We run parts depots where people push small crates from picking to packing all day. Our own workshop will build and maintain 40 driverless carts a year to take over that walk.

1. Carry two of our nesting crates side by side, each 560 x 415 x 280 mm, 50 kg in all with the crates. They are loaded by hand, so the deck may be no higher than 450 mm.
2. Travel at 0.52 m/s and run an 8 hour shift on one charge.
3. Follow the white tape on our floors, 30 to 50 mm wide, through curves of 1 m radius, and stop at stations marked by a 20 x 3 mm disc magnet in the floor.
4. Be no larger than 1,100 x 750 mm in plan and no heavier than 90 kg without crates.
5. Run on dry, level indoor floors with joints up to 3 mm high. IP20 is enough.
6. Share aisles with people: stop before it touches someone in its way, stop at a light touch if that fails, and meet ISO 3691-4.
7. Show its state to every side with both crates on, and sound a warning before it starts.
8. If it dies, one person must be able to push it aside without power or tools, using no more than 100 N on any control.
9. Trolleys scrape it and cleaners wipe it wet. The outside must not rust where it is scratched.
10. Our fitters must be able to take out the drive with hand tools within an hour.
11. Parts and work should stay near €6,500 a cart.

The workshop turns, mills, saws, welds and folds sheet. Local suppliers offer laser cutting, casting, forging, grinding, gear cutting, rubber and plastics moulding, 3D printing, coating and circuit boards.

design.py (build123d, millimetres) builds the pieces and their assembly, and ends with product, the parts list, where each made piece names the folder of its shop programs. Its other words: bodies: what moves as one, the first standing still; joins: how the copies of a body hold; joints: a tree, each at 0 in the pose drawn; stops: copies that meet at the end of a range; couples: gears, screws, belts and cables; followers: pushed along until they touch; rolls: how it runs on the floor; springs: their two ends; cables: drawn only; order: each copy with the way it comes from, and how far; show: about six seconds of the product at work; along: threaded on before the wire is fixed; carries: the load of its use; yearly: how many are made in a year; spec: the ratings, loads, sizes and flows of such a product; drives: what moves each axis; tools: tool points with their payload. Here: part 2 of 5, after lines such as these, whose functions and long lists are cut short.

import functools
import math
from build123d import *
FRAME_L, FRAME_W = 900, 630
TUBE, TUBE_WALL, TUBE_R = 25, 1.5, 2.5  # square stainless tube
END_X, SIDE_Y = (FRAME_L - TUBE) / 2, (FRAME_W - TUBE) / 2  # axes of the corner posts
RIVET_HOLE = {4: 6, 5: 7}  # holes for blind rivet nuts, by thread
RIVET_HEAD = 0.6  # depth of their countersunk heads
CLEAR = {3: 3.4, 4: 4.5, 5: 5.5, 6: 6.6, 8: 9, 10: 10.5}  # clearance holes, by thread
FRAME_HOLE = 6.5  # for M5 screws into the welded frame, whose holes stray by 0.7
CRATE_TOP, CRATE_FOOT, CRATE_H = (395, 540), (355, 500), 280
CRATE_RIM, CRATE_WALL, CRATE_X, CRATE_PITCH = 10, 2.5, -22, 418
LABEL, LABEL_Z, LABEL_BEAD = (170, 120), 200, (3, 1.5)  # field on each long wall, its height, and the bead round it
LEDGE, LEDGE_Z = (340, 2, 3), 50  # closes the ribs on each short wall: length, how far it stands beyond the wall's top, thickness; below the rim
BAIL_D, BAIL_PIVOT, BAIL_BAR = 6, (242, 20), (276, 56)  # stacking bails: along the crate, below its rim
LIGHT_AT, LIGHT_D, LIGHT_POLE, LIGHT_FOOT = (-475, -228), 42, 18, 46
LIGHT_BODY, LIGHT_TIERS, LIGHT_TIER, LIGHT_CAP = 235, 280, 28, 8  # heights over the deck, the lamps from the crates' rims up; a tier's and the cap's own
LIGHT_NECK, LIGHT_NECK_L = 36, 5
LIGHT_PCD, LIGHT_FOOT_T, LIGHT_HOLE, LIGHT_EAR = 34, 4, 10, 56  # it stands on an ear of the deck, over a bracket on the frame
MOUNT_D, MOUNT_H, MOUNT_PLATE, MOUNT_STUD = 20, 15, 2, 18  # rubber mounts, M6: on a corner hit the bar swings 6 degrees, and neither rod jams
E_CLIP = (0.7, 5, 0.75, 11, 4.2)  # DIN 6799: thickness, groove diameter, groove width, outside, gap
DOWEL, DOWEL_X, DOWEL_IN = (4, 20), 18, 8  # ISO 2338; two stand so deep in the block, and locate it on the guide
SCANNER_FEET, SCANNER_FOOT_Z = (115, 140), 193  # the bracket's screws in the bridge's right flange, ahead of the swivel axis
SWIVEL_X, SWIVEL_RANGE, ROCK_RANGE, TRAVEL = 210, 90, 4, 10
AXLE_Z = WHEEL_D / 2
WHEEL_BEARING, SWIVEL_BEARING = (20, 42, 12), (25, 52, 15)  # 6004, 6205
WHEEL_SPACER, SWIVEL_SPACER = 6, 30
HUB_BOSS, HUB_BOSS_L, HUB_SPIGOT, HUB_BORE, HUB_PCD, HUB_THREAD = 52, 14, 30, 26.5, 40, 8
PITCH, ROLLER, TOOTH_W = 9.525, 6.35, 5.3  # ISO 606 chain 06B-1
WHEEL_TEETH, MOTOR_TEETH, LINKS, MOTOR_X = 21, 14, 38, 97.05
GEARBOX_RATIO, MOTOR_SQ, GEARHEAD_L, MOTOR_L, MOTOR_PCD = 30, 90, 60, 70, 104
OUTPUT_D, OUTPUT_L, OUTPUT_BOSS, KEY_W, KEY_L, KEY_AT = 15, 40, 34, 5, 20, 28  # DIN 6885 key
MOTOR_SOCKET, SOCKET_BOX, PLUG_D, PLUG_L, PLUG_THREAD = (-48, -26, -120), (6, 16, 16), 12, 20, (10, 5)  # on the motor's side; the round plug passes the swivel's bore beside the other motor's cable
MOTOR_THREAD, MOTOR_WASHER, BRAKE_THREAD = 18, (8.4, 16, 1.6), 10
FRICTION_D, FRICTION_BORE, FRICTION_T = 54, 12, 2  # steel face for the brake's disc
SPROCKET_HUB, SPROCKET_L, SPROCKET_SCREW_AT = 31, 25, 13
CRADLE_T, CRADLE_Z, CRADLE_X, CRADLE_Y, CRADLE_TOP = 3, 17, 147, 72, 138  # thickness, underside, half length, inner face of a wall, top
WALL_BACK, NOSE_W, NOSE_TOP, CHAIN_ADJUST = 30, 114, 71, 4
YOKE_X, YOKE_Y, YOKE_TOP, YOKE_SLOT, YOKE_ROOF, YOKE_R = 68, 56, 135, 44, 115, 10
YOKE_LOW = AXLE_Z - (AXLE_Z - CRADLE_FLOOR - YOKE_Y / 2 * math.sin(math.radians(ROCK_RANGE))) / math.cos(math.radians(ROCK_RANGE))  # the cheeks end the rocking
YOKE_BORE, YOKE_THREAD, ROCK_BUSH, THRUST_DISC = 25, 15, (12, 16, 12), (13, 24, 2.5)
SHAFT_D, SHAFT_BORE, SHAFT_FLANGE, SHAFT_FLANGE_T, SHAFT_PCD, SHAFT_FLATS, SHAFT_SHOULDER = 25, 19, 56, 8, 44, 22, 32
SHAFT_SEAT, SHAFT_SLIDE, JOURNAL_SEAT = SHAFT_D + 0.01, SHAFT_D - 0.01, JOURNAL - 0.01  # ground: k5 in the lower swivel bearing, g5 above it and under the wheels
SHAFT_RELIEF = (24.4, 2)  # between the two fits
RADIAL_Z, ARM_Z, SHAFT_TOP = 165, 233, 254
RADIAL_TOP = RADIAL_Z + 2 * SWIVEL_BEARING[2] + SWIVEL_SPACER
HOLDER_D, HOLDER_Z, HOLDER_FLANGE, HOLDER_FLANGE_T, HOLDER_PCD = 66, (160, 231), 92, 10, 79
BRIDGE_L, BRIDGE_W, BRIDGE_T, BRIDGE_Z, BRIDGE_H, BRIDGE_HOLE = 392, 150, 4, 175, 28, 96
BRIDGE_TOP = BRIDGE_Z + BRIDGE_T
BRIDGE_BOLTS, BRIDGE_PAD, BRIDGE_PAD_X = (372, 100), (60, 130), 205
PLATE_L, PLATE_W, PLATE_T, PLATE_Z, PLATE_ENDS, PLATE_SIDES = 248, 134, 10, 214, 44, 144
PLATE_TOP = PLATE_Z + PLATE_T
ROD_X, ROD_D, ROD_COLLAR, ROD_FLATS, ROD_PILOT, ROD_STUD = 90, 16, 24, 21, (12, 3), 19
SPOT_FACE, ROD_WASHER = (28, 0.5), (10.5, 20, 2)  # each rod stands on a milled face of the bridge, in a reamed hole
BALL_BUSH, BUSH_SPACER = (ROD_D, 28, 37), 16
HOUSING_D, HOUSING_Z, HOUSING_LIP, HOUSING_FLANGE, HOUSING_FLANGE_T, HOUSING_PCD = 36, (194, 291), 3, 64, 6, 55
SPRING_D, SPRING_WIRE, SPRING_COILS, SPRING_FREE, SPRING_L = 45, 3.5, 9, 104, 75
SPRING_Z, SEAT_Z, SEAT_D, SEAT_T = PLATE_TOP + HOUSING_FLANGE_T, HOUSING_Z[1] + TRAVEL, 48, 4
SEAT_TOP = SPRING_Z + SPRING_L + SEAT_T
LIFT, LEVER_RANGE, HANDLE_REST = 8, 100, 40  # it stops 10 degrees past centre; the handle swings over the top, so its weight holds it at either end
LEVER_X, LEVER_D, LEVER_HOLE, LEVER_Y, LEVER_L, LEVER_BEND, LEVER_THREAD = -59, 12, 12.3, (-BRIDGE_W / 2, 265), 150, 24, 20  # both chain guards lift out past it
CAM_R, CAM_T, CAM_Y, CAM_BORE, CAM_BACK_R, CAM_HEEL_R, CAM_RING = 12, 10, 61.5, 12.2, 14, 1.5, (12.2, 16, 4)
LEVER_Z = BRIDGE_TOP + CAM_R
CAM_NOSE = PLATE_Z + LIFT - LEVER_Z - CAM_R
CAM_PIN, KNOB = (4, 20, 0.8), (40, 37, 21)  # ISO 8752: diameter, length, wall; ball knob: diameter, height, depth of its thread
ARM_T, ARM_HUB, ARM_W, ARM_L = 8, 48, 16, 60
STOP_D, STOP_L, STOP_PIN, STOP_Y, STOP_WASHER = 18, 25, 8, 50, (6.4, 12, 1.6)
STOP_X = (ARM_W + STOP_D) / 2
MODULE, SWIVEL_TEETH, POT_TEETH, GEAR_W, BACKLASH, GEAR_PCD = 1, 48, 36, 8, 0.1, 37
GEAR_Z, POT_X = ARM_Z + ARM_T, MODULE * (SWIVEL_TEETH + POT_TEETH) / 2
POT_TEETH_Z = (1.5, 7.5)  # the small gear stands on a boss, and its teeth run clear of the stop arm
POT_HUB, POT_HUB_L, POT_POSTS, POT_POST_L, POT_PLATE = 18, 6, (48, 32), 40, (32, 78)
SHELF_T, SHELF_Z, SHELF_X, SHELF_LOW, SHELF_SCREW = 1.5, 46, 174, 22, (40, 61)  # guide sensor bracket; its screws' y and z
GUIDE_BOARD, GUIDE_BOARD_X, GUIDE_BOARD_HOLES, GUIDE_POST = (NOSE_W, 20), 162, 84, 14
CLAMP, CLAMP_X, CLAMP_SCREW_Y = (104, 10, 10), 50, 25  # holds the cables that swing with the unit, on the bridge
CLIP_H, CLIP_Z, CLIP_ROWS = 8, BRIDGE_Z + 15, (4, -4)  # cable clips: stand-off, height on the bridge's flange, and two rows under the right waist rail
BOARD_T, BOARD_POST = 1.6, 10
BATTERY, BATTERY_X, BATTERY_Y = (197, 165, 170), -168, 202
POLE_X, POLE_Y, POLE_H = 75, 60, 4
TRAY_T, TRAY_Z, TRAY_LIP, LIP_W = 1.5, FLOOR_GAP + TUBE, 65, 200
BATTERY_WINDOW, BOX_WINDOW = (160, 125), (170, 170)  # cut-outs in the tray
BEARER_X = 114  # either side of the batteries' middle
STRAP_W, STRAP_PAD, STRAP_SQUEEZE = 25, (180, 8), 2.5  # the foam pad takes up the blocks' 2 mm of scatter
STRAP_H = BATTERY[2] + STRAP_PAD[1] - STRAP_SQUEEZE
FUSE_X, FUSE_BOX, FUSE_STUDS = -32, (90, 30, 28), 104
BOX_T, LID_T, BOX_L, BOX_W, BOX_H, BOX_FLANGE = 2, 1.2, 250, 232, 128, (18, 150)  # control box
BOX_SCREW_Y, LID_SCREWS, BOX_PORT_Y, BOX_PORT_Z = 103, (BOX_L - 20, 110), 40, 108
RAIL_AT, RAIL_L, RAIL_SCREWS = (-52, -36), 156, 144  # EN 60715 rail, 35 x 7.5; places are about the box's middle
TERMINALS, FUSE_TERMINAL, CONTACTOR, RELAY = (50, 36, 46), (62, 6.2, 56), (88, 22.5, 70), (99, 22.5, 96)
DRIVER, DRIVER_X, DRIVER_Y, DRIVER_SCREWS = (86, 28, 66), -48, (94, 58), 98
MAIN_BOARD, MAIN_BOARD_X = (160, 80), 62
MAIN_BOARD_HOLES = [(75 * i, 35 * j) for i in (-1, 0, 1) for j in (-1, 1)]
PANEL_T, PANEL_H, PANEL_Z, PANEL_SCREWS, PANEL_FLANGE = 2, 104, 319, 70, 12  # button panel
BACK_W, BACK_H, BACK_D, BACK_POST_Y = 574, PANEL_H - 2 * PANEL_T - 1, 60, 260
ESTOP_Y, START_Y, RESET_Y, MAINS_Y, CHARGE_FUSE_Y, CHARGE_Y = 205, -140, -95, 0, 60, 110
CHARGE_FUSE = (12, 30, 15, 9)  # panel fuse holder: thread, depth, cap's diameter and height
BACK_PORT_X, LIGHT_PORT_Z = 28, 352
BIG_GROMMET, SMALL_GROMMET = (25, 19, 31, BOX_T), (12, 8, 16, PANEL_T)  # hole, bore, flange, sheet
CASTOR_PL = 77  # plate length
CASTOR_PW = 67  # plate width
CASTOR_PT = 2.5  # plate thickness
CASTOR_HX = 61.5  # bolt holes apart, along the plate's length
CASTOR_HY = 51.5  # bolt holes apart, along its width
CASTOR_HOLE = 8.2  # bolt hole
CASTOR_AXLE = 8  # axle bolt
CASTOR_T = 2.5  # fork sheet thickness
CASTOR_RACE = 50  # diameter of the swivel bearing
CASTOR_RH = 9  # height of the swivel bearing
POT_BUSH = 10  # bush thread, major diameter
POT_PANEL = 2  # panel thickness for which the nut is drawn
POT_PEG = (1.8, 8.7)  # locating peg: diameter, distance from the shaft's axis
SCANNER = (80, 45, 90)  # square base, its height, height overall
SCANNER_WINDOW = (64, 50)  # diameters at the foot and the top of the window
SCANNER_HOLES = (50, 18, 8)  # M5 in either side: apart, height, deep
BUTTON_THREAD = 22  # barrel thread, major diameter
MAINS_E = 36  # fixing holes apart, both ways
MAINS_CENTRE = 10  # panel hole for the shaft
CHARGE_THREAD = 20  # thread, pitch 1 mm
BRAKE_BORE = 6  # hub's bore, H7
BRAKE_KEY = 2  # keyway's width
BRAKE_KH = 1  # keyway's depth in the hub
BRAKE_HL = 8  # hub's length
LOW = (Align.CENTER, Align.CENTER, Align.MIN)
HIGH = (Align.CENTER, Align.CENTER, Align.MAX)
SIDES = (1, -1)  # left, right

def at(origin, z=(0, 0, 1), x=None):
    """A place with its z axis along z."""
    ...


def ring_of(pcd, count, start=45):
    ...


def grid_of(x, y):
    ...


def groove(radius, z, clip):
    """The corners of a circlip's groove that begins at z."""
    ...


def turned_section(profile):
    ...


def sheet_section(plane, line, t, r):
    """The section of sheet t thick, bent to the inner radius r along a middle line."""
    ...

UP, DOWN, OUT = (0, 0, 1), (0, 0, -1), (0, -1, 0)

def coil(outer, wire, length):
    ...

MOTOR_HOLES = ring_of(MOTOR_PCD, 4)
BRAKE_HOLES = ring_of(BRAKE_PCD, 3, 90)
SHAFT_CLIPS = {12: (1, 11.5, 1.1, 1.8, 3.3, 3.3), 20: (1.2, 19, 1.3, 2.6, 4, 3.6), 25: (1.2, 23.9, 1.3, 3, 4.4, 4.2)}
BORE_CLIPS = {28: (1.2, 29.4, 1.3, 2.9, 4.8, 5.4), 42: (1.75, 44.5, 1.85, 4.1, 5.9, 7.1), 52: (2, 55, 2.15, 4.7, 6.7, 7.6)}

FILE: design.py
def spacer_section(bore, outside, length):
    return [(bore / 2, 0, 0.3), (outside / 2, 0, 0.3), (outside / 2, length, 0.3), (bore / 2, length, 0.3)]


def spacer(size):
    with BuildPart() as ring:
        revolve(turned_section(spacer_section(*size)), Axis.Z)
    return ring.part


# Bore, outside and length of the spacers between outer rings, and of the one between the swivel's inner rings
WHEEL_RING, SWIVEL_RING, BUSH_RING = ((seat - 6, seat - 0.2, length) for seat, length in ((WHEEL_BEARING[1], WHEEL_SPACER), (SWIVEL_BEARING[1], SWIVEL_SPACER), (BALL_BUSH[1], BUSH_SPACER)))
SHAFT_RING = (SHAFT_D + 0.2, SHAFT_D + 6, SWIVEL_SPACER)


def make_wheel_spacer():
    return spacer(WHEEL_RING)


SHELF_BACK = CRADLE_X + CRADLE_T
GUIDE_POSTS = [(GUIDE_BOARD_X, s * GUIDE_BOARD_HOLES / 2) for s in SIDES]


def make_sensor_bracket():
    t, mid = SHELF_T, SHELF_T / 2
    with BuildPart() as bracket:
        line = [(mid, NOSE_TOP - SHELF_Z), (mid, mid), (SHELF_X - SHELF_BACK - mid, mid), (SHELF_X - SHELF_BACK - mid, SHELF_LOW - SHELF_Z)]
        extrude(sheet_section(Plane.XZ, line, t, t), NOSE_W / 2, both=True)
        with BuildSketch(Plane.YZ):  # slots set the sensors' height
            with Locations(*[(s * SHELF_SCREW[0], SHELF_SCREW[1] - SHELF_Z) for s in SIDES]):
                SlotCenterToCenter(5, CLEAR[3] + 0.2, rotation=90)
        extrude(amount=t, mode=Mode.SUBTRACT)
        with BuildSketch():
            with Locations(*[(x - SHELF_BACK, y) for x, y in GUIDE_POSTS]):
                Circle(4.2 / 2)  # clinch standoffs M3
            with Locations((GUIDE_BOARD_X - SHELF_BACK, 0)):  # the plugs' leads pass here
                RectangleRounded(9, 60, 2)
        extrude(amount=t, mode=Mode.SUBTRACT)
    return bracket.part


def bare_board(size, holes):
    with BuildPart() as board:
        Box(*size, BOARD_T, align=LOW)
        with Locations(*holes):
            Hole(3.2 / 2)
    return board.part


def make_guide_board():
    return bare_board(GUIDE_BOARD, [(s * GUIDE_BOARD_HOLES / 2, 0) for s in SIDES])


# ================================================================ swivel and suspension
def make_yoke():
    with BuildPart() as yoke:
        with BuildSketch(Plane.XZ):
            with Locations((0, YOKE_LOW - AXLE_Z)):
                Rectangle(YOKE_X, YOKE_TOP - YOKE_LOW, align=(Align.CENTER, Align.MIN))
                RectangleRounded(YOKE_SLOT, 2 * (YOKE_ROOF - YOKE_LOW), YOKE_R, mode=Mode.SUBTRACT)
        extrude(amount=YOKE_Y / 2, both=True)
        for s in SIDES:
            with Locations(at((s * YOKE_X / 2, 0, 0), (s, 0, 0))):
                CounterSinkHole(ROCK_BUSH[1] / 2, ROCK_BUSH[1] / 2 + 0.4, YOKE_X / 2, 90)
        with Locations((0, 0, YOKE_TOP - AXLE_Z)):
            CounterSinkHole(YOKE_BORE / 2, YOKE_BORE / 2 + 0.5, YOKE_TOP - YOKE_ROOF + 2, 90)
            with Locations(*ring_of(SHAFT_PCD, 4)):
                Hole(6 / 2, YOKE_THREAD)  # M6
    return yoke.part


SHAFT_CLIP_Z, SEAT_END = (RADIAL_TOP + 0.1, GEAR_Z + GEAR_W + 0.1), RADIAL_Z + SWIVEL_BEARING[2]
SWIVEL_SHAFT = [(r, z - YOKE_TOP, *c) for r, z, *c in [
    (SHAFT_BORE / 2, YOKE_TOP - 3, 0.5), (YOKE_BORE / 2 - 0.03, YOKE_TOP - 3, 0.5), (YOKE_BORE / 2 - 0.03, YOKE_TOP), (SHAFT_FLANGE / 2, YOKE_TOP, 0.5), (SHAFT_FLANGE / 2, YOKE_TOP + SHAFT_FLANGE_T, 0.5),
    (SHAFT_SHOULDER / 2, YOKE_TOP + SHAFT_FLANGE_T), (SHAFT_SHOULDER / 2, RADIAL_Z, 0.5), (SHAFT_SEAT / 2, RADIAL_Z), (SHAFT_SEAT / 2, SEAT_END), *groove(SHAFT_SLIDE / 2, SEAT_END, (0, *SHAFT_RELIEF))[1:],
    *groove(SHAFT_SLIDE / 2, SHAFT_CLIP_Z[0], SHAFT_CLIPS[25]), *groove(SHAFT_SLIDE / 2, SHAFT_CLIP_Z[1], SHAFT_CLIPS[25]), (SHAFT_SLIDE / 2, SHAFT_TOP, 0.5), (SHAFT_BORE / 2, SHAFT_TOP, 0.5)]]


def make_swivel_shaft():
    with BuildPart() as shaft:
        revolve(turned_section(SWIVEL_SHAFT), Axis.Z)
        with Locations(*[(0, s * (SHAFT_FLATS + TUBE) / 2, ARM_Z - YOKE_TOP) for s in SIDES]):  # flats drive the stop arm
            Box(SHAFT_D, TUBE, SHAFT_TOP - ARM_Z, align=LOW, mode=Mode.SUBTRACT)
        with Locations(*ring_of(SHAFT_PCD, 4)):
            Hole(CLEAR[6] / 2)
    return shaft.part


HOLDER_SEAT = SWIVEL_BEARING[1] / 2
BEARING_HOLDER = [(r, z - PLATE_Z, *c) for r, z, *c in [
    (HOLDER_SEAT - 3, HOLDER_Z[0], 0.5), (HOLDER_D / 2, HOLDER_Z[0], 0.5), (HOLDER_D / 2, PLATE_Z - HOLDER_FLANGE_T), (HOLDER_FLANGE / 2, PLATE_Z - HOLDER_FLANGE_T, 0.5), (HOLDER_FLANGE / 2, PLATE_Z, 0.5),
    (HOLDER_D / 2, PLATE_Z), (HOLDER_D / 2, HOLDER_Z[1], 1), (HOLDER_SEAT, HOLDER_Z[1], 0.8), *groove(HOLDER_SEAT, RADIAL_TOP, BORE_CLIPS[52])[::-1], (HOLDER_SEAT, RADIAL_Z), (HOLDER_SEAT - 3, RADIAL_Z)]]


def make_bearing_holder():
    with BuildPart() as holder:
        revolve(turned_section(BEARING_HOLDER), Axis.Z)
        with Locations(*ring_of(HOLDER_PCD, 4)):
            Hole(6 / 2)  # M6
    return holder.part


def make_swivel_spacer():
    return spacer(SWIVEL_RING)


def make_shaft_spacer():
    return spacer(SHAFT_RING)


ROD_PLACES = [(s * ROD_X, 0) for s in SIDES]


def make_bridge():
    t, half = BRIDGE_T, (BRIDGE_W - BRIDGE_T) / 2
    with BuildPart() as bridge:
        extrude(sheet_section(Plane.YZ, [(-half, BRIDGE_H), (-half, t / 2), (half, t / 2), (half, BRIDGE_H)], t, t), BRIDGE_L / 2, both=True)
        Hole(BRIDGE_HOLE / 2)
        with Locations(*[(x, y, t) for x, y in ROD_PLACES]):
            CounterBoreHole(ROD_PILOT[0] / 2, SPOT_FACE[0] / 2, SPOT_FACE[1])
        with Locations(at((LEVER_X, 0, LEVER_Z - BRIDGE_Z), OUT)):
            Hole(LEVER_HOLE / 2)
        with Locations(*grid_of(*BRIDGE_BOLTS)):
            Hole(CLEAR[8] / 2)
        with Locations(*CLAMP_HOLES):
            Hole(4 / 2)  # M4
        with Locations(*[at(p, OUT) for p in FOOT_HOLES]):
            Hole(5 / 2, t)  # M5
    return bridge.part


FOOT_HOLES = [(x, -BRIDGE_W / 2, SCANNER_FOOT_Z - BRIDGE_Z) for x in SCANNER_FEET]
CLAMP_HOLES = [(CLAMP_X - SWIVEL_X, s * CLAMP_SCREW_Y) for s in SIDES]
CLAMP_GROOVES = [(BOX_PORT_Y + 3.5, 6), (BOX_PORT_Y - 3.5, 6), (1 - BOX_PORT_Y, 4)]  # place and size of each cable


def make_cable_clamp():
    """One of two equal halves; together they squeeze each cable by 0.2."""
    length, height, thick = CLAMP
    with BuildPart() as half:
        with BuildSketch():
            Rectangle(length, height, align=(Align.CENTER, Align.MIN))
            for x, d in CLAMP_GROOVES:
                with Locations((x, height)):
                    Circle(d / 2 - 0.1, mode=Mode.SUBTRACT)
        extrude(amount=thick)
        with Locations(*[at((s * CLAMP_SCREW_Y, 0, thick / 2), OUT) for s in SIDES]):
            Hole(CLEAR[4] / 2)
    return half.part


STOPS = [(STOP_X, s * STOP_Y) for s in SIDES]
POT_POST_AT = [(POT_POSTS[0], s * POT_POSTS[1]) for s in SIDES]
HOUSING_SCREWS = [(x + u, y + v) for x, y in ROD_PLACES for u, v in ring_of(HOUSING_PCD, 4)]


def make_swivel_plate():
    with BuildPart() as plate:
        with BuildSketch():
            Polygon(*[(x * i, y * j) for i, j, way in ((1, 1, 1), (-1, 1, -1), (-1, -1, 1), (1, -1, -1)) for x, y in ((PLATE_L / 2, PLATE_ENDS / 2), (PLATE_SIDES / 2, PLATE_W / 2))[::way]], align=None)
            fillet(vertices(), 10)
            Circle(HOLDER_D / 2 + 0.25, mode=Mode.SUBTRACT)
            with Locations(*ROD_PLACES):  # the housings float here until the rods have lined them up
                Circle(HOUSING_D / 2 + 0.5, mode=Mode.SUBTRACT)
        extrude(amount=PLATE_T)
        with Locations(*ring_of(HOLDER_PCD, 4)):
            Hole(CLEAR[6] / 2)
        with Locations(*STOPS):
            Hole(6 / 2)  # M6
        with Locations(*POT_POST_AT, *HOUSING_SCREWS):
            Hole(4 / 2)  # M4
    return plate.part


ROD_FOOT, ROD_RELIEF = BRIDGE_TOP - SPOT_FACE[1], -ROD_PILOT[1] - 2.5
ROD_R, ROD_SHOULDER, ROD_TOP, ROD_COLLAR_T = ROD_D / 2 - 0.005, SEAT_Z - ROD_FOOT, SEAT_TOP + 14 - ROD_FOOT, HOUSING_Z[0] - TRAVEL - ROD_FOOT  # hardened, and ground to g6
GUIDE_ROD = [(0, -ROD_STUD), (5, -ROD_STUD, 1), (5, ROD_RELIEF), (3.9, ROD_RELIEF), (3.9, -ROD_PILOT[1]), (ROD_PILOT[0] / 2 - 0.02, -ROD_PILOT[1], 0.3), (ROD_PILOT[0] / 2 - 0.02, 0), (ROD_COLLAR / 2, 0),
             (ROD_COLLAR / 2, ROD_COLLAR_T, 0.3), (ROD_R, ROD_COLLAR_T), (ROD_R, ROD_SHOULDER, 0.8), (5, ROD_SHOULDER), (5, ROD_TOP, 1), (0, ROD_TOP)]  # M10 at both ends


def make_guide_rod():
    with BuildPart() as rod:
        revolve(turned_section(GUIDE_ROD), Axis.Z)
        with Locations(*[(0, s * (ROD_FLATS + ROD_COLLAR) / 2, 0) for s in SIDES]):  # a spanner holds the rod while its lower nut is tightened
            Box(ROD_COLLAR, ROD_COLLAR, ROD_COLLAR_T, align=LOW, mode=Mode.SUBTRACT)
    return rod.part


BUSH_Z = [HOUSING_Z[0] + HOUSING_LIP + k * (BALL_BUSH[2] + BUSH_SPACER) for k in (0, 1)]
BUSH_TOP = BUSH_Z[1] + BALL_BUSH[2]
BUSH_HOUSING = [(r, z - PLATE_TOP, *c) for r, z, *c in [
    (ROD_D / 2 + 0.5, HOUSING_Z[0], 0.3), (HOUSING_D / 2, HOUSING_Z[0], 0.8), (HOUSING_D / 2, PLATE_TOP), (HOUSING_FLANGE / 2, PLATE_TOP, 0.5), (HOUSING_FLANGE / 2, SPRING_Z, 0.5), (HOUSING_D / 2, SPRING_Z),
    (HOUSING_D / 2, HOUSING_Z[1], 1), (BALL_BUSH[1] / 2, HOUSING_Z[1], 0.5), *groove(BALL_BUSH[1] / 2, BUSH_TOP, BORE_CLIPS[28])[::-1], (BALL_BUSH[1] / 2, BUSH_Z[0]), (ROD_D / 2 + 0.5, BUSH_Z[0])]]


def make_bush_housing():
    with BuildPart() as housing:
        revolve(turned_section(BUSH_HOUSING), Axis.Z)
        with Locations(*ring_of(HOUSING_PCD, 4)):
            Hole(CLEAR[4] / 2)
    return housing.part


def make_bush_spacer():
    return spacer(BUSH_RING)


def make_wheel_spring():
    return coil(SPRING_D, SPRING_WIRE, SPRING_L)


SEAT_L = SEAT_TOP - SEAT_Z
SPRING_SEAT = [(CLEAR[10] / 2, 0, 0.3), (HOUSING_D / 2, 0, 0.5), (HOUSING_D / 2, SEAT_L - SEAT_T), (SEAT_D / 2, SEAT_L - SEAT_T, 0.3), (SEAT_D / 2, SEAT_L, 0.5), (CLEAR[10] / 2, SEAT_L, 0.3)]


def make_spring_seat():
    with BuildPart() as seat:
        revolve(turned_section(SPRING_SEAT), Axis.Z)
    return seat.part


CAM_PIN_WAY = Vector(OUT).rotate(Axis.Z, HANDLE_REST)


def make_lift_lever():
    """It turns about z, and its handle lies along x."""
    start, end = LEVER_Y
    with BuildPart() as lever:
        with BuildLine() as path:
            FilletPolyline((0, 0, start), (0, 0, end), (LEVER_L, 0, end), radius=LEVER_BEND)
        with BuildSketch(Plane.XY.offset(start)):
            Circle(LEVER_D / 2)
        sweep(path=path.line)
        chamfer(lever.faces().filter_by(GeomType.PLANE).edges(), 0.5)
        with Locations(*[at((0, 0, s * CAM_Y), CAM_PIN_WAY, UP) for s in SIDES]):
            Hole(CAM_PIN[0] / 2)
    return lever.part


def make_lift_cam():
    """At rest it lies on its side; with the unit lifted it stands on its flat back."""
    past = math.radians(LEVER_RANGE - 90)
    heel, back = (((s * CAM_R * math.sin(past) - CAM_R) / math.cos(past), s * CAM_R) for s in SIDES)
    with BuildPart() as cam:
        with BuildSketch() as outline:
            Polygon(back, (CAM_NOSE, -CAM_R), (CAM_NOSE, CAM_R), heel, align=None)
            fillet(outline.vertices().sort_by_distance(back)[0], CAM_BACK_R)
            fillet(outline.vertices().sort_by_distance(heel)[0], CAM_HEEL_R)
            with Locations((CAM_NOSE, 0)):
                Circle(CAM_R)
            Circle(CAM_BORE / 2, mode=Mode.SUBTRACT)
        extrude(amount=CAM_T)
        with Locations(at((0, 0, CAM_T / 2), OUT)):
            Hole(CAM_PIN[0] / 2)
    return cam.part


GEAR_SCREWS = ring_of(GEAR_PCD, 2, 0)


def make_stop_arm():
    with BuildPart() as arm:
        with BuildSketch():
            Circle(ARM_HUB / 2)
            with Locations((-ARM_L / 2, 0)):
                RectangleRounded(ARM_L, ARM_W, 3)
            with BuildSketch(mode=Mode.SUBTRACT):  # fits the shaft's flats
                Circle(SHAFT_D / 2 + 0.1)
                Rectangle(ARM_HUB, SHAFT_FLATS + 0.2, mode=Mode.INTERSECT)
        extrude(amount=ARM_T)
        with Locations(*GEAR_SCREWS):
            Hole(4 / 2)  # M4
        with Locations(at((0, ARM_HUB / 2, ARM_T / 2), (0, 1, 0))):
            Hole(5 / 2, ARM_HUB / 2)  # M5; a set screw on the flat takes up the play
    return arm.part


def make_stop_sleeve():
    with BuildPart() as sleeve:
        Cylinder(STOP_D / 2, STOP_L, align=LOW)
        Hole(STOP_PIN / 2)
    return sleeve.part


def gear_outline(teeth):
    """Involute teeth of 20 degrees, one of them on +x."""
    pitch, angle = MODULE * teeth / 2, math.radians(20)
    base, root, tip = pitch * math.cos(angle), pitch - 1.25 * MODULE, pitch + MODULE

    def flank(r, k, side):
        roll = math.acos(min(base / r, 1))
        half = (math.pi * MODULE / 2 - BACKLASH) / (2 * pitch) + math.tan(angle) - angle - math.tan(roll) + roll
        turn = 2 * math.pi * k / teeth + side * half
        return r * math.cos(turn), r * math.sin(turn)

    with BuildSketch() as outline:
        with BuildLine():
            for k in range(teeth):
                ThreePointArc(*[flank(r, k, -1) for r in (root, pitch, tip)])
                Line(flank(tip, k, -1), flank(tip, k, 1))
                ThreePointArc(*[flank(r, k, 1) for r in (tip, pitch, root)])
                Line(flank(root, k, 1), flank(root, k + 1, -1))
        make_face()
    return outline.sketch


GEAR_BORE, POT_BORE = SHAFT_D + 0.1, 6.05


def make_swivel_gear():
    with BuildPart() as gear:
        extrude(gear_outline(SWIVEL_TEETH), GEAR_W, dir=UP)
        Hole(GEAR_BORE / 2)
        with Locations(*GEAR_SCREWS):
            Hole(CLEAR[4] / 2)
    return gear.part


def make_pot_gear():
    with BuildPart() as gear:
        with BuildSketch(Plane.XY.offset(POT_TEETH_Z[0])):
            add(gear_outline(POT_TEETH))
        extrude(amount=POT_TEETH_Z[1] - POT_TEETH_Z[0], dir=UP)
        Cylinder(POT_HUB / 2, GEAR_W + POT_HUB_L, align=LOW)
        Hole(POT_BORE / 2)
        with Locations(at((POT_HUB / 2, 0, GEAR_W + POT_HUB_L / 2), (1, 0, 0))):
            Hole(3 / 2, POT_HUB / 2)  # M3
    return gear.part


def make_pot_plate():
    with BuildPart() as plate:
        with BuildSketch():
            RectangleRounded(*POT_PLATE, 5)
            Circle(POT_BUSH / 2 + 0.15, mode=Mode.SUBTRACT)
            with Locations((POT_PEG[1], 0)):  # for the potentiometer's locating peg
                Circle(POT_PEG[0] / 2 + 0.1, mode=Mode.SUBTRACT)
            with Locations(*[(x - POT_X, y) for x, y in POT_POST_AT]):
                Circle(CLEAR[4] / 2, mode=Mode.SUBTRACT)
        extrude(amount=POT_PANEL)
    return plate.part


# ================================================================ battery tray, control box, button panel
TRAY_HOLES = grid_of(2 * BEARER_X, 2 * BOX_SCREW_Y) + grid_of(2 * BEARER_X, 2 * BATTERY_Y)


def make_battery_tray():
    t = TRAY_T
    edge = BATTERY_Y + BATTERY[1] / 2
    with BuildPart() as tray:
        with BuildSketch():
            RectangleRounded(2 * BEARER_X + TUBE, 2 * edge, 4)
        extrude(amount=t)
        lip = edge + 1.5 * t
        extrude(sheet_section(Plane.YZ, [(-lip, TRAY_LIP), (-lip, t / 2), (lip, t / 2), (lip, TRAY_LIP)], t, t), LIP_W / 2, both=True)
        with BuildSketch():
            RectangleRounded(*BOX_WINDOW, 15)
            with Locations(*[(0, s * BATTERY_Y) for s in SIDES]):
                RectangleRounded(*BATTERY_WINDOW, 15)
        extrude(amount=t, mode=Mode.SUBTRACT)
        with Locations(*TRAY_HOLES):
            Hole(FRAME_HOLE / 2)
    return tray.part


FUSE_STUD_AT = [(FUSE_X + s * FUSE_STUDS / 2, 0) for s in SIDES]
STRAP_LEG, STRAP_TOE = BATTERY[0] / 2 + 1.5 + TRAY_T / 2, BEARER_X + TUBE / 2 - 2


def make_battery_strap():
    t, mid, leg, toe = TRAY_T, TRAY_T / 2, STRAP_LEG, STRAP_TOE
    with BuildPart() as strap:
        line = [(-toe, mid), (-leg, mid), (-leg, STRAP_H + mid), (leg, STRAP_H + mid), (leg, mid), (toe, mid)]
        extrude(sheet_section(Plane.XZ, line, t, t), STRAP_W / 2, both=True)
        with Locations(*[(s * BEARER_X, 0) for s in SIDES]):
            Hole(FRAME_HOLE / 2)
        with Locations(*FUSE_STUD_AT):
            Hole(4 / 2)  # clinch studs M4
    return strap.part


def make_strap_pad():
    with BuildPart() as pad:
        Box(STRAP_PAD[0], STRAP_W, STRAP_PAD[1], align=LOW)
    return pad.part


RAIL_HOLES = [(RAIL_AT[0], RAIL_AT[1] + s * RAIL_SCREWS / 2) for s in SIDES]
DRIVER_HOLES = [(DRIVER_X + s * DRIVER_SCREWS / 2, y) for y in DRIVER_Y for s in SIDES]
BOARD_HOLES = [(MAIN_BOARD_X + y, x) for x, y in MAIN_BOARD_HOLES]
BOX_PORTS = [(i, j * BOX_PORT_Y) for i in SIDES for j in SIDES]


def make_control_box():
    t, mid = BOX_T, BOX_T / 2
    wall, top = BOX_L / 2 - mid, BOX_H - mid
    with BuildPart() as box:
        extrude(sheet_section(Plane.XZ, [(-wall, BOX_H - 2 * t), (-wall, mid), (wall, mid), (wall, BOX_H - 2 * t)], t, t), BOX_W / 2, both=True)
        for s in SIDES:  # flanges for the lid
            extrude(sheet_section(Plane.XZ, [(s * wall, BOX_H / 2), (s * wall, top), (s * (BOX_L / 2 - BOX_FLANGE[0]), top)], t, t), BOX_FLANGE[1] / 2, both=True)
        with Locations(*TRAY_HOLES[:4]):
            Hole(FRAME_HOLE / 2, t)
        with Locations(*RAIL_HOLES, *DRIVER_HOLES):
            Hole(4 / 2, t)  # clinch studs M4
        with Locations(*BOARD_HOLES):
            Hole(4.2 / 2, t)  # clinch standoffs M3
        with Locations(*[(x, y, BOX_H) for x, y in grid_of(*LID_SCREWS)]):
            Hole(5.4 / 2, t)  # clinch nuts M4
        with Locations(*[at((i * BOX_L / 2, y, BOX_PORT_Z), (i, 0, 0)) for i, y in BOX_PORTS]):
            Hole(BIG_GROMMET[0] / 2, t)
    return box.part


def make_box_lid():
    t, mid = LID_T, LID_T / 2
    side = BOX_W / 2 + 0.5 + mid
    with BuildPart() as lid:
        extrude(sheet_section(Plane.YZ, [(-side, 3 - BOX_H), (-side, mid), (side, mid), (side, 3 - BOX_H)], t, t), BOX_L / 2, both=True)
        with BuildSketch():
            with Locations(*grid_of(*LID_SCREWS)):
                Circle(CLEAR[4] / 2)
            with GridLocations(14, 110, 12, 2):  # vents
                SlotOverall(70, 4, rotation=90)
        extrude(amount=t, mode=Mode.SUBTRACT)
    return lid.part


def make_controller_board():
    return bare_board(MAIN_BOARD, MAIN_BOARD_HOLES)


def make_button_panel():
    """Seen from behind the cart: x runs to its right."""
    t, y = PANEL_T, (PANEL_H - PANEL_T) / 2
    with BuildPart() as panel:
        with BuildSketch():
            RectangleRounded(FRAME_W, PANEL_H - 4 * t, 3)
        extrude(amount=t)
        extrude(sheet_section(Plane.YZ, [(-y, -PANEL_FLANGE), (-y, t / 2), (y, t / 2), (y, -PANEL_FLANGE)], t, t), BACK_W / 2, both=True)  # flanges bear a blow on a stop button
        with BuildSketch():
            with Locations(*grid_of(2 * SIDE_Y, PANEL_SCREWS)):
                Circle(FRAME_HOLE / 2)
            with Locations(*[(-y, 0) for y in (ESTOP_Y, -ESTOP_Y, START_Y, RESET_Y)]):
                Circle(22.3 / 2)  # IEC 60947-5-1 hole
            with Locations(*[(-y, BUTTON_THREAD / 2) for y in (START_Y, RESET_Y)]):
                Rectangle(3.2, 3.6)  # notch for the button's key
            with Locations((-MAINS_Y, 0)):
                Circle(MAINS_CENTRE / 2)
                with Locations(*grid_of(MAINS_E, MAINS_E)):
                    Circle(CLEAR[4] / 2)
            with Locations((-CHARGE_Y, 0)):
                Circle(CHARGE_THREAD / 2 + 0.1)
            with Locations((-CHARGE_FUSE_Y, 0)):
                Circle(CHARGE_FUSE[0] / 2 + 0.15)
            with Locations(*[(s * BACK_POST_Y, 0) for s in SIDES]):
                Circle(CLEAR[4] / 2)
            with Locations((-LIGHT_AT[1], LIGHT_PORT_Z - PANEL_Z)):
                Circle(SMALL_GROMMET[0] / 2)
        extrude(amount=t, mode=Mode.SUBTRACT)
    return panel.part


def make_panel_back():
    """A pan that opens toward +z; x runs to the cart's right, y up."""
    t, mid = BOX_T, BOX_T / 2
    x, y, rim = BACK_W / 2 - mid, BACK_H / 2 - mid, BACK_D + t - 1.5
    with BuildPart() as back:
        extrude(sheet_section(Plane.XZ, [(-x, rim), (-x, mid), (x, mid), (x, rim)], t, t), BACK_H / 2 - 2.5 * t, both=True)
        extrude(sheet_section(Plane.YZ, [(-y, rim), (-y, mid), (y, mid), (y, rim)], t, t), BACK_W / 2 - 2.5 * t, both=True)
        with Locations(*[(s * BACK_POST_Y, 0) for s in SIDES]):
            Hole(CLEAR[4] / 2)
        with Locations(*[at((s * BOX_PORT_Y, -BACK_H / 2, BACK_D + t - BACK_PORT_X), (0, -1, 0)) for s in SIDES]):
            Hole(BIG_GROMMET[0] / 2, t)
    return back.part

# ================================================================ bought parts
def make_crate():
    """Moulded nesting crate with hand holes and slotted walls."""
    (top_x, top_y), (foot_x, foot_y), wall = CRATE_TOP, CRATE_FOOT, CRATE_WALL
    with BuildPart() as crate:
        with BuildSketch():
            RectangleRounded(foot_x, foot_y, 18)
        with BuildSketch(Plane.XY.offset(CRATE_H)):
            RectangleRounded(top_x, top_y, 18)
        loft()
        with BuildSketch(Plane.XY.offset(CRATE_H)):  # rim
            RectangleRounded(top_x + 2 * CRATE_RIM, top_y + 2 * CRATE_RIM, 22)
        extrude(amount=-12)
        with BuildSketch(Plane.XY.offset(CRATE_H - 12)):  # ribs under the rim
            with Locations(*[(s * x, 0) for s in SIDES for x in (42, 110, 145)]):
                Rectangle(3, top_y + 2 * CRATE_RIM - 8)
            with Locations(*[(0, s * y) for s in SIDES for y in (90, 205)]):
                Rectangle(top_x + 2 * CRATE_RIM - 8, 3)
        extrude(amount=12 - LEDGE_Z)
        with Locations((0, 0, CRATE_H - LEDGE_Z)):
            Box(LEDGE[0], top_y + 2 * LEDGE[1], LEDGE[2], align=HIGH)
        lean = (top_x - foot_x) / 2 / CRATE_H
        for s in SIDES:  # a bead frames the label's field
            with BuildSketch(Plane((s * (foot_x / 2 + lean * LABEL_Z), 0, LABEL_Z), Y, (s, 0, -lean))):
                RectangleRounded(*LABEL, 2 * LABEL_BEAD[0])
                offset(amount=-LABEL_BEAD[0], mode=Mode.SUBTRACT)
            extrude(amount=LABEL_BEAD[1], both=True)
        with BuildSketch(Plane.XY.offset(wall)):
            RectangleRounded(foot_x - 2 * wall, foot_y - 2 * wall, 18 - wall)
        with BuildSketch(Plane.XY.offset(CRATE_H)):
            RectangleRounded(top_x - 2 * wall, top_y - 2 * wall, 18 - wall)
        loft(mode=Mode.SUBTRACT)
        with BuildSketch(Plane.XZ):  # hand holes, and slots beside and under them
            with Locations((0, CRATE_H - 36)):
                RectangleRounded(72, 27, 6)
            with Locations(*[(s * 78, CRATE_H - 32 - 33 * k) for s in SIDES for k in range(6)]):
                Rectangle(48, 8)
        extrude(amount=top_y, both=True, mode=Mode.SUBTRACT)
        with BuildSketch(Plane.YZ):  # slots in the long walls, round a plain field for the label
            with Locations(*[(y, CRATE_H - 65 - 33 * k) for y in (-180, -120, -40, 40, 120, 180) for k in range(5) if abs(y) > 90 or k > 2]):
                Rectangle(45, 5)
            with Locations(*[(s * BAIL_PIVOT[0], CRATE_H - BAIL_PIVOT[1]) for s in SIDES]):
                Circle(BAIL_D / 2 + 0.1)
        extrude(amount=top_x, both=True, mode=Mode.SUBTRACT)
    return crate.part


def make_crate_bail():
    side, (pivot_y, pivot_z), (bar_y, bar_z) = CRATE_TOP[0] / 2 + CRATE_RIM - 3, BAIL_PIVOT, BAIL_BAR
    half = [(side - 16, pivot_y, CRATE_H - pivot_z), (side, pivot_y, CRATE_H - pivot_z), (side, bar_y, CRATE_H - bar_z)]
    with BuildPart() as bail:
        with BuildLine() as wire:
            FilletPolyline(*half, *[(-x, y, z) for x, y, z in half[::-1]], radius=5)
        with BuildSketch(Plane(half[0], z_dir=(1, 0, 0))):
            Circle(BAIL_D / 2)
        sweep(path=wire.line)
    return bail.part


def make_light_stem():
    with BuildPart() as stem:
        foot, pole, body = LIGHT_FOOT / 2, LIGHT_POLE / 2, LIGHT_D / 2
        revolve(turned_section([(5, 3), (7, 3), (7, 0), (foot, 0), (foot, LIGHT_FOOT_T, 1), (12, LIGHT_FOOT_T), (12, 30), (pole, 34), (pole, LIGHT_BODY - 6), (body, LIGHT_BODY), (body, LIGHT_TIERS), (0, LIGHT_TIERS), (0, 40), (5, 40)]), Axis.Z)
        with Locations((0, 0, LIGHT_TIERS)):
            Cylinder(LIGHT_NECK / 2, LIGHT_NECK_L, align=LOW)
        with Locations(*ring_of(LIGHT_PCD, 3, 0)):
            Hole(CLEAR[4] / 2, LIGHT_FOOT_T)
        with Locations(*[(-body, 0, LIGHT_BODY + 12 + 5 * k) for k in range(5)]):  # the buzzer sounds through these slots
            Box(12, 16, 2, mode=Mode.SUBTRACT)
    return stem.part


def make_light_tier():
    with BuildPart() as tier:
        Cylinder(LIGHT_D / 2, LIGHT_TIER, align=LOW)
        chamfer(tier.edges().filter_by(GeomType.CIRCLE), 0.8)
        Cylinder(LIGHT_NECK / 2, LIGHT_TIER + LIGHT_NECK_L, align=LOW)
        Hole(LIGHT_NECK / 2, LIGHT_NECK_L + 1)
    return tier.part


def make_light_cap():
    with BuildPart() as cap:
        Cylinder(LIGHT_D / 2, LIGHT_CAP, align=LOW)
        fillet(cap.edges().group_by(Axis.Z)[-1], 3)
        Hole(LIGHT_NECK / 2, LIGHT_NECK_L + 1)
    return cap.part


POLES = [(s * POLE_X, POLE_Y) for s in SIDES]  # plus, minus


def make_battery():
    length, width, height = BATTERY
    with BuildPart() as battery:
        with BuildSketch():
            RectangleRounded(length - 2, width - 2, 5)
        extrude(amount=height)
        with BuildSketch(Plane.XY.offset(height)):  # lid
            RectangleRounded(length, width, 6)
        extrude(amount=-22)
        with Locations(*[(x, y, height) for x, y in POLES]):
            Cylinder(8, POLE_H, align=LOW)
            with Locations((0, 0, POLE_H)):
                Hole(6 / 2, 12)  # M6
    return battery.part


def make_ring_lug():
    with BuildPart() as lug:
        with BuildSketch():
            Circle(6)
            Rectangle(12, 4, align=(Align.MIN, Align.CENTER))
            Circle(3.2, mode=Mode.SUBTRACT)
        extrude(amount=0.8)
        with BuildSketch(Plane.YZ.offset(11)):
            with Locations((0, 2.5)):
                Circle(2.5)
        extrude(amount=11)
    return lug.part


def make_pole_boot():
    with BuildPart() as boot:  # stretched over the pole
        revolve(turned_section([(0, 5), (7.8, 5), (7.8, -POLE_H), (10, -POLE_H), (10, 6.5, 2), (0, 6.5)]), Axis.Z)
        with Locations((0, 0, 1.5)):
            Box(12, 5, 2 * POLE_H, align=(Align.MIN, Align.CENTER, Align.MAX), mode=Mode.SUBTRACT)  # the lug leaves here
    return boot.part


def make_mount_plate():
    with BuildPart() as plate:
        revolve(turned_section([(0, -MOUNT_STUD), (3, -MOUNT_STUD, 0.7), (3, 0), (MOUNT_D / 2 - 0.3, 0), (MOUNT_D / 2 - 0.3, MOUNT_PLATE), (0, MOUNT_PLATE)]), Axis.Z)
    return plate.part


def make_mount_rubber():
    with BuildPart() as rubber:
        with Locations((0, 0, MOUNT_H / 2)):
            Cylinder(MOUNT_D / 2, MOUNT_H - 2 * MOUNT_PLATE)
    return rubber.part


def clip_for(d):
    with BuildPart() as clip:
        with BuildSketch(Plane.YZ):
            Rectangle(4, CLIP_H, align=(Align.CENTER, Align.MIN))
            with Locations((0, CLIP_H)):
                Circle(d / 2 + 1.4)
                Circle(d / 2 + 0.1, mode=Mode.SUBTRACT)
                Rectangle(d / 2, d, align=(Align.CENTER, Align.MIN), mode=Mode.SUBTRACT)  # the cable snaps in
        extrude(amount=4, both=True)
        Box(20, 12, 1.5, align=LOW)
    return clip.part


def footed_case(size, screws, foot_t=2):
    """A case with a fixing foot at each end."""
    with BuildPart() as case:
        Box(*size, align=LOW)
        fillet(case.edges().group_by(Axis.Z)[-1], 2)
        Box(screws + 12, min(size[1], 20), foot_t, align=LOW)
        with Locations(*[(s * screws / 2, 0) for s in SIDES]):
            Hole(CLEAR[4] / 2)
    return case.part


def make_fuse_holder():
    return footed_case(FUSE_BOX, FUSE_STUDS)


def make_motor_driver():
    with BuildPart() as driver:
        add(footed_case(DRIVER, DRIVER_SCREWS))
        with Locations(*[(0, -DRIVER[1] / 2, z) for z in range(12, 60, 8)]):  # cooling ribs
            Box(DRIVER[0], 8, 4, mode=Mode.SUBTRACT)
        with Locations(*[(x, 2, DRIVER[2]) for x in (-28, 0, 28)]):  # sockets for supply, signals and motor
            Box(22, 12, 6, align=LOW)
    return driver.part


def make_din_rail():
    with BuildPart() as rail:
        extrude(sheet_section(Plane.XZ, [(-17.5, 7), (-13, 7), (-13, 0.5), (13, 0.5), (13, 7), (17.5, 7)], 1, 0.6), RAIL_L / 2, both=True)
        with Locations(*[(0, s * RAIL_SCREWS / 2) for s in SIDES]):
            Hole(CLEAR[4] / 2)
    return rail.part


def rail_device(size, poles):
    """A case that clips on the rail, with a row of screw terminals on each shoulder."""
    length, width, height = size
    with BuildPart() as device:
        with BuildSketch(Plane.XZ):
            with Locations((0, 4)):
                Rectangle(length, height - 14, align=(Align.CENTER, Align.MIN))
                Rectangle(length - 26, height - 4, align=(Align.CENTER, Align.MIN))
                Rectangle(33.6, 2.5, align=(Align.CENTER, Align.MIN), mode=Mode.SUBTRACT)
            with Locations((0, 7)):
                Rectangle(35, 1, mode=Mode.SUBTRACT)
        extrude(amount=width / 2, both=True)
        with Locations((0, 0, height - 10)):
            with GridLocations(length - 13, width / poles, 2, poles):
                Hole(2.2, 2)
    return device.part


def make_terminal_block():
    return rail_device(TERMINALS, 6)


def make_fuse_terminal():
    return rail_device(FUSE_TERMINAL, 1)


def make_contactor():
    return rail_device(CONTACTOR, 4)


def make_safety_relay():
    return rail_device(RELAY, 4)


def barrel_sensor(d, length):
    with BuildPart() as sensor:
        Cylinder(d / 2, length, align=LOW)
        chamfer(sensor.edges().filter_by(GeomType.CIRCLE), 0.5)
        Cylinder(d / 2 - 2, 1, align=LOW, mode=Mode.SUBTRACT)  # sensing face
        with Locations((0, 0, length)):
            Cylinder(4, 8, align=LOW)  # M8 plug
    return sensor.part


SCANNER_THREADS = [(x, y, SCANNER_HOLES[1]) for x, y in grid_of(SCANNER_HOLES[0], SCANNER[0])]


def make_scanner():
    side, base, height = SCANNER
    with BuildPart() as scanner:
        with BuildSketch():
            RectangleRounded(side, side, 5)
        extrude(amount=base)
        with Locations((0, 0, base)):
            Cone(*[d / 2 for d in SCANNER_WINDOW], height - base, align=LOW)
        fillet(scanner.edges().group_by(Axis.Z)[-1], 3)
        with Locations(*[at(p, (0, p[1], 0)) for p in SCANNER_THREADS]):
            Hole(5 / 2, SCANNER_HOLES[2])  # M5
    return scanner.part


def make_charge_fuse():
    d, depth, cap, cap_h = CHARGE_FUSE
    with BuildPart() as holder:
        revolve(turned_section([(0, -depth), (d / 2 - 0.7, -depth), (d / 2 - 0.7, -d), (d / 2, -d), (d / 2, 0), (cap / 2, 0), (cap / 2, cap_h, 1), (0, cap_h)]), Axis.Z)
        with Locations((0, 0, cap_h)):
            Box(cap, 1.2, 3, mode=Mode.SUBTRACT)  # a coin turns the cap
    return holder.part


def make_gearhead():
    with BuildPart() as case:
        with BuildSketch():
            RectangleRounded(MOTOR_SQ, MOTOR_SQ, 6)
        extrude(amount=-GEARHEAD_L)
        Cylinder(OUTPUT_BOSS / 2, 5, align=LOW)
        Hole(OUTPUT_D / 2 + 0.05)
        with Locations(*MOTOR_HOLES):
            Hole(8 / 2, MOTOR_THREAD)  # M8
    return case.part


def make_gearhead_shaft():
    with BuildPart() as shaft:
        with Locations((0, 0, OUTPUT_L)):
            Cylinder(OUTPUT_D / 2, OUTPUT_L + GEARHEAD_L - 20, align=HIGH)
        chamfer(shaft.edges().group_by(Axis.Z)[-1], 0.8)
        with BuildSketch(Plane.YZ.offset(OUTPUT_D / 2 - 3)):
            with Locations((0, KEY_AT)):
                SlotOverall(KEY_L, KEY_W, rotation=90)
        extrude(amount=KEY_W, mode=Mode.SUBTRACT)
    return shaft.part


def make_key():
    with BuildPart() as key:
        with BuildSketch(Plane.YZ):
            SlotOverall(KEY_L, KEY_W, rotation=90)
        extrude(amount=KEY_W)
    return key.part


MOTOR_BACK = -GEARHEAD_L - MOTOR_L
SOCKET_FACE = Vector(MOTOR_SOCKET) - Vector(SOCKET_BOX[0] / 2, 0, 0)


def make_motor_case():
    with BuildPart() as case:
        with BuildSketch(Plane.XY.offset(-GEARHEAD_L)):
            RectangleRounded(MOTOR_SQ, MOTOR_SQ, 6)
        extrude(amount=-MOTOR_L)
        chamfer(case.edges().group_by(Axis.Z)[0], 2)
        with Locations((0, 0, -GEARHEAD_L - MOTOR_L / 2)):
            Cylinder(20.4, 42, mode=Mode.SUBTRACT)  # the stator's bore
        Cylinder(5.05, 2 * (GEARHEAD_L + MOTOR_L / 2), mode=Mode.SUBTRACT)
        Hole(BRAKE_BORE / 2 + 0.05)
        with Locations(*[(x, -y, MOTOR_BACK) for x, y in BRAKE_HOLES]):
            Hole(3 / 2, BRAKE_THREAD)  # M3
        with Locations(MOTOR_SOCKET):
            Box(*SOCKET_BOX)
        with Locations(at(SOCKET_FACE, (-1, 0, 0))):
            Hole(PLUG_THREAD[0] / 2, PLUG_THREAD[1] + 1)
    return case.part


def make_motor_plug():  # its key and pins are left off
    d, length = PLUG_THREAD
    with BuildPart() as plug:
        revolve(turned_section([(0, -length), (d / 2, -length, 0.4), (d / 2, 0), (PLUG_D / 2, 0), (PLUG_D / 2, PLUG_L, 1.5), (0, PLUG_L)]), Axis.Z)
    return plug.part


def make_motor_rotor():
    with BuildPart() as rotor:
        with Locations((0, 0, -GEARHEAD_L - MOTOR_L / 2)):
            Cylinder(20, 40)  # magnets
            Cylinder(5, MOTOR_L / 2 + 19.8, align=LOW)  # pinion
            Cylinder(BRAKE_BORE / 2, MOTOR_L / 2 + 12, align=HIGH)
        with Locations((0, 0, MOTOR_BACK - FRICTION_T - 1)):
            Box(BRAKE_KEY, BRAKE_BORE / 2 + BRAKE_KH - 0.2, BRAKE_HL, align=(Align.CENTER, Align.MAX, Align.MAX))  # key
    return rotor.part


def pitch_radius(teeth):
    return PITCH / 2 / math.sin(math.pi / teeth)


def sprocket_outline(teeth):
    """ISO 606 teeth, with a gap on +x."""
    p, seat, flank = pitch_radius(teeth), 0.505 * ROLLER + 0.05, 0.12 * ROLLER * (teeth + 2)
    t, r = math.radians(70 - 45 / teeth), p + 2.3
    end, (fx, fy) = (p - seat * math.cos(t), seat * math.sin(t)), (p - (seat + flank) * math.cos(t), (seat + flank) * math.sin(t))
    far = math.hypot(fx, fy)
    turn = math.atan2(fy, fx) - math.acos((far**2 + r**2 - flank**2) / (2 * far * r))
    tip = (r * math.cos(turn), r * math.sin(turn))
    a = (math.atan2(end[1] - fy, end[0] - fx) + math.atan2(tip[1] - fy, tip[0] - fx)) / 2
    on = (fx + flank * math.cos(a), fy + flank * math.sin(a))
    with BuildSketch(mode=Mode.PRIVATE) as gap:
        with BuildLine():
            ThreePointArc(end, (p - seat, 0), (end[0], -end[1]))
            ThreePointArc((end[0], -end[1]), (on[0], -on[1]), (tip[0], -tip[1]))
            Polyline((tip[0], -tip[1]), (r + 1, -tip[1]), (r + 1, tip[1]), tip)
            ThreePointArc(tip, on, end)
        make_face()
    with BuildSketch() as outline:
        Circle(p + 2)
        with PolarLocations(0, teeth):
            add(gap.sketch, mode=Mode.SUBTRACT)
    return outline.sketch


def make_motor_sprocket():
    with BuildPart() as sprocket:
        extrude(sprocket_outline(MOTOR_TEETH), TOOTH_W / 2, both=True)
        Cylinder(SPROCKET_HUB / 2, SPROCKET_L - TOOTH_W / 2, align=LOW)
        Hole(OUTPUT_D / 2)
        Box(OUTPUT_D / 2 + 2.3, KEY_W, 3 * SPROCKET_L, align=(Align.MIN, Align.CENTER, Align.CENTER), mode=Mode.SUBTRACT)
        with Locations(at((SPROCKET_HUB / 2, 0, SPROCKET_SCREW_AT), (1, 0, 0))):
            Hole(5 / 2, SPROCKET_HUB / 2)  # M5, on the key
    return sprocket.part


def make_wheel_sprocket():
    with BuildPart() as sprocket:
        extrude(sprocket_outline(WHEEL_TEETH), TOOTH_W / 2, both=True)
        with Locations((0, 0, TOOTH_W / 2)):
            CounterSinkHole(HUB_SPIGOT / 2, HUB_SPIGOT / 2 + 0.4, counter_sink_angle=90)
        with Locations(*ring_of(HUB_PCD, 4)):
            Hole(CLEAR[4] / 2)
    return sprocket.part


def chain_pins():
    """The chain's pins, clockwise from the wheel sprocket's top; and where a pin lies on each sprocket, in degrees."""
    r1, r2 = pitch_radius(WHEEL_TEETH), pitch_radius(MOTOR_TEETH)
    a = math.asin((r1 - r2) / MOTOR_X)
    run, wrap = MOTOR_X * math.cos(a) / PITCH, MOTOR_TEETH * (0.5 - a / math.pi)  # in pitches
    pins = []
    for s in range(LINKS):
        if s < run:
            pins.append(Vector(r1 * math.sin(a), r1 * math.cos(a)) + Vector(math.cos(a), -math.sin(a)) * s * PITCH)
        elif s < run + wrap:
            pins.append(Vector(MOTOR_X, 0) + Vector(0, r2).rotate(Axis.Z, -math.degrees(a) - (s - run) * 360 / MOTOR_TEETH))
        elif s < 2 * run + wrap:
            pins.append(Vector(MOTOR_X + r2 * math.sin(a), -r2 * math.cos(a)) - Vector(math.cos(a), math.sin(a)) * (s - run - wrap) * PITCH)
        else:
            pins.append(Vector(0, r1).rotate(Axis.Z, -math.degrees(a) + (LINKS - s) * 360 / WHEEL_TEETH))
    return pins, 90 - math.degrees(a), -math.degrees(a) + 90 - (math.ceil(run) + 6 - run) * 360 / MOTOR_TEETH


def make_chain():
    pins = chain_pins()[0]
    links = [Location((p + q) / 2, (0, 0, math.degrees(math.atan2(q.Y - p.Y, q.X - p.X)))) for p, q in zip(pins, pins[1:] + pins[:1])]
    with BuildPart() as chain:
        for places, inside, thick in ((links[::2], 2.86, 1.4), (links[1::2], 4.4, 1.05)):
            with BuildSketch(Plane.XY.offset(inside), Plane.XY.offset(-inside - thick)):
                with Locations(*places):
                    SlotCenterToCenter(PITCH, 8.26)
            extrude(amount=thick)
        with Locations(*pins):
            Cylinder(ROLLER / 2, 5.72)
            Cylinder(3.28 / 2, 13.5)
    return chain.part


def inner_ring(bore, outside, width):
    with BuildPart() as ring:
        land = bore / 2 + 0.16 * (outside - bore)
        revolve(turned_section([(bore / 2, 0, 0.4), (land, 0), (land, width), (bore / 2, width, 0.4)]), Axis.Z)
    return ring.part


def outer_ring(bore, outside, width):
    seal, land = bore / 2 + 0.16 * (outside - bore) + 0.2, outside / 2 - 0.12 * (outside - bore)
    with BuildPart() as ring:
        revolve(turned_section([(seal, 0.3), (land, 0.3), (land, 0), (outside / 2, 0, 0.4), (outside / 2, width, 0.4), (land, width), (land, width - 0.3), (seal, width - 0.3)]), Axis.Z)
    return ring.part


def shaft_circlip(size):
    thick, floor, _, wide, lug, gap = SHAFT_CLIPS[size]
    with BuildPart() as ring:
        with BuildSketch():
            with Locations((0, 0.2 * wide)):
                Circle(floor / 2 + 0.8 * wide)
            Rectangle(gap + 2 * lug, floor / 2 + lug, align=(Align.CENTER, Align.MAX))
            Circle(floor / 2 + lug, mode=Mode.INTERSECT)
            Circle(floor / 2, mode=Mode.SUBTRACT)
            Rectangle(gap, floor, align=(Align.CENTER, Align.MAX), mode=Mode.SUBTRACT)
        extrude(amount=thick)
    return ring.part


def bore_circlip(size):
    thick, floor, _, wide, lug, gap = BORE_CLIPS[size]
    with BuildPart() as ring:
        with BuildSketch():
            Circle(floor / 2 + wide)
            with Locations((0, -0.2 * wide)):
                Circle(floor / 2 - 0.8 * wide, mode=Mode.SUBTRACT)
            with Locations((0, -floor / 2)):
                Rectangle(gap + 2 * lug, 2 * lug)
            Circle(floor / 2, mode=Mode.INTERSECT)
            Rectangle(gap, floor, align=(Align.CENTER, Align.MAX), mode=Mode.SUBTRACT)
        extrude(amount=thick)
    return ring.part


def make_e_clip():
    thick, floor, _, outside, gap = E_CLIP
    with BuildPart() as clip:
        Cylinder(outside / 2, thick, align=LOW)
        Hole(floor / 2)
        Box(outside, gap, thick, align=(Align.MIN, Align.CENTER, Align.MIN), mode=Mode.SUBTRACT)
    return clip.part


def make_ball_bush():  # its rows of balls and its outer grooves are left off
    bore, outside, length = BALL_BUSH
    with BuildPart() as bush:
        Cylinder(outside / 2, length, align=LOW)
        chamfer(bush.edges().filter_by(GeomType.CIRCLE), 0.5)
        with Locations((0, 0, 0), (0, 0, length)):  # the seals lie a little inside the sleeve
            Cylinder(outside / 2 - 2.4, 1.6, mode=Mode.SUBTRACT)
        Hole(bore / 2 + 0.02)
    return bush.part


def make_spring_pin():
    d, length, wall = CAM_PIN
    with BuildPart() as pin:
        Cylinder(d / 2, length, align=HIGH)
        chamfer(pin.edges().filter_by(GeomType.CIRCLE), wall / 2)
        Hole(d / 2 - wall)
        Box(0.5, d, length, align=(Align.CENTER, Align.MAX, Align.MAX), mode=Mode.SUBTRACT)
    return pin.part


def make_lever_knob():
    d, height, depth = KNOB
    with BuildPart() as knob:
        with Locations((0, 0, height - d / 2)):
            Sphere(d / 2)
        split(bisect_by=Plane.XY)
        Hole(LEVER_D / 2, depth)  # M12
    return knob.part


def plain_ring(bore, outside, length, edge=0):
    with BuildPart() as ring:
        Cylinder(outside / 2, length, align=LOW)
        Hole(bore / 2)
        if edge:
            chamfer(ring.edges().filter_by(GeomType.CIRCLE), edge)
    return ring.part


def cable_bush(hole, bore, flange, length):  # the ribs that hold it in its hole are left off
    with BuildPart() as bush:
        revolve(turned_section([(bore / 2, 1, 0.5), (flange / 2, 1), (flange / 2, 0), (hole / 2, 0), (hole / 2, -length, 0.4), (bore / 2, -length)]), Axis.Z)
    return bush.part


def grommet(hole, bore, flange, sheet):
    with BuildPart() as ring:
        with Locations((0, 0, 1), (0, 0, -sheet - 1)):
            Cylinder(flange / 2, 2)
        fillet(ring.edges().filter_by(GeomType.CIRCLE), 0.8)
        Cylinder(hole / 2, sheet, align=HIGH)
        Hole(bore / 2)
    return ring.part


def headed_screw(d, length, head, key):
    """A screw with a hexagon socket; head is the head's section from its underside up."""
    top = head[-1][1]
    with BuildPart() as screw:
        revolve(turned_section([(0, -length), (d / 2, -length, 0.1 * d), *head, (0, top)]), Axis.Z)
        with BuildSketch(Plane.XY.offset(top)):
            RegularPolygon(key / 2, 6, major_radius=False)
        extrude(amount=-0.4 * d, mode=Mode.SUBTRACT)
    return screw.part


def cap_screw(d, length):  # ISO 4762
    head, key = {3: (5.5, 2.5), 4: (7, 3), 5: (8.5, 4), 6: (10, 5), 8: (13, 6)}[d]
    return headed_screw(d, length, [(d / 2, 0), (head / 2, 0), (head / 2, d, 0.1 * d)], key)


def button_screw(d, length):  # ISO 7380
    head, high, key = {3: (5.7, 1.65, 2), 4: (7.6, 2.2, 2.5), 5: (9.5, 2.75, 3), 6: (10.5, 3.3, 4), 8: (14, 4.4, 5)}[d]
    return headed_screw(d, length, [(d / 2, 0), (head / 2, 0), (head / 2, 0.15 * high), (0.44 * head, 0.45 * high), (0.34 * head, 0.8 * high), (0.62 * key, high)], key)


def sunk_screw(d, length):  # ISO 10642
    return headed_screw(d, length, [(d / 2, -0.62 * d), (1.12 * d, 0)], 0.625 * d)


def set_screw(d, length):  # ISO 4026
    return headed_screw(d, length, [(d / 2, 0)], d / 2)


def make_stop_screw():  # ISO 7379
    return headed_screw(6, STOP_L + 11, [(3, -STOP_L), (STOP_PIN / 2, -STOP_L), (STOP_PIN / 2, 0), (6.5, 0), (6.5, 5.5, 0.5)], 4)


def nut(d, flats, high, collar=0):
    with BuildPart() as hexagon:
        with BuildSketch():
            RegularPolygon(flats / 2, 6, major_radius=False)
        extrude(amount=high)
        if collar:  # the nylon insert
            Cylinder(0.46 * flats, high + collar, align=LOW)
        Hole(d / 2)
    return hexagon.part


def make_dowel():  # ISO 2338
    with BuildPart() as dowel:
        Cylinder(DOWEL[0] / 2, DOWEL[1], align=LOW)
        chamfer(dowel.edges().filter_by(GeomType.CIRCLE), 0.4)
    return dowel.part


def rivet_nut(d):  # the bulge that forms behind the wall when it is set is left off
    r = RIVET_HOLE[d] / 2
    with BuildPart() as body:
        revolve(turned_section([(d / 2 + 0.3, 0), (r + RIVET_HEAD, 0), (r, -RIVET_HEAD), (r, -11, 0.4), (d / 2, -11), (d / 2, -4), (d / 2 + 0.3, -4)]), Axis.Z)
    return body.part


def make_clinch_nut():
    with BuildPart() as body:
        revolve(turned_section([(2, -0.9), (2.7, -0.9), (2.7, 0), (3.95, 0), (3.95, 2), (2, 2)]), Axis.Z)
    return body.part


def make_clinch_stud():
    with BuildPart() as stud:
        Cylinder(4 / 2, 10, align=LOW)
    return stud.part


def make_pot_post():
    with BuildPart() as post:
        with BuildSketch():
            RegularPolygon(7 / 2, 6, major_radius=False)
        extrude(amount=POT_POST_L)
        Cylinder(4 / 2, 8, align=HIGH)  # M4
        with Locations((0, 0, POT_POST_L)):
            Hole(4 / 2, 10)  # M4
    return post.part


def make_castor_plate():
    with BuildPart() as plate:
        with Locations((0, 0, -CASTOR_PT / 2)):
            Box(CASTOR_PL, CASTOR_PW, CASTOR_PT)
        fillet(plate.edges().filter_by(Axis.Z), 2.5 * CASTOR_PT)
        with GridLocations(CASTOR_HX, CASTOR_HY, 2, 2):
            Hole(CASTOR_HOLE / 2)
        with Locations((0, 0, -CASTOR_PT)):  # upper ball race
            Cone(0.36 * CASTOR_RACE, 0.46 * CASTOR_RACE, 0.45 * CASTOR_RH, rotation=(180, 0, 0), align=(Align.CENTER, Align.CENTER, Align.MIN))
        floor = CASTOR_PT + CASTOR_RH + CASTOR_T
        with Locations((0, 0, -floor / 2 - 0.2)):  # king pin, riveted under the fork
            Cylinder(CASTOR_AXLE / 2 + 1, floor + 0.4 - CASTOR_PT)
        with Locations((0, 0, -floor - 0.2)):
            Cone(0.8 * CASTOR_AXLE + 1, 0.6 * CASTOR_AXLE, 0.3 * CASTOR_AXLE, rotation=(180, 0, 0), align=(Align.CENTER, Align.CENTER, Align.MIN))
        Cylinder(0.8 * CASTOR_AXLE, CASTOR_PT, mode=Mode.SUBTRACT)  # the pin's head lies sunk in the plate
    return plate.part
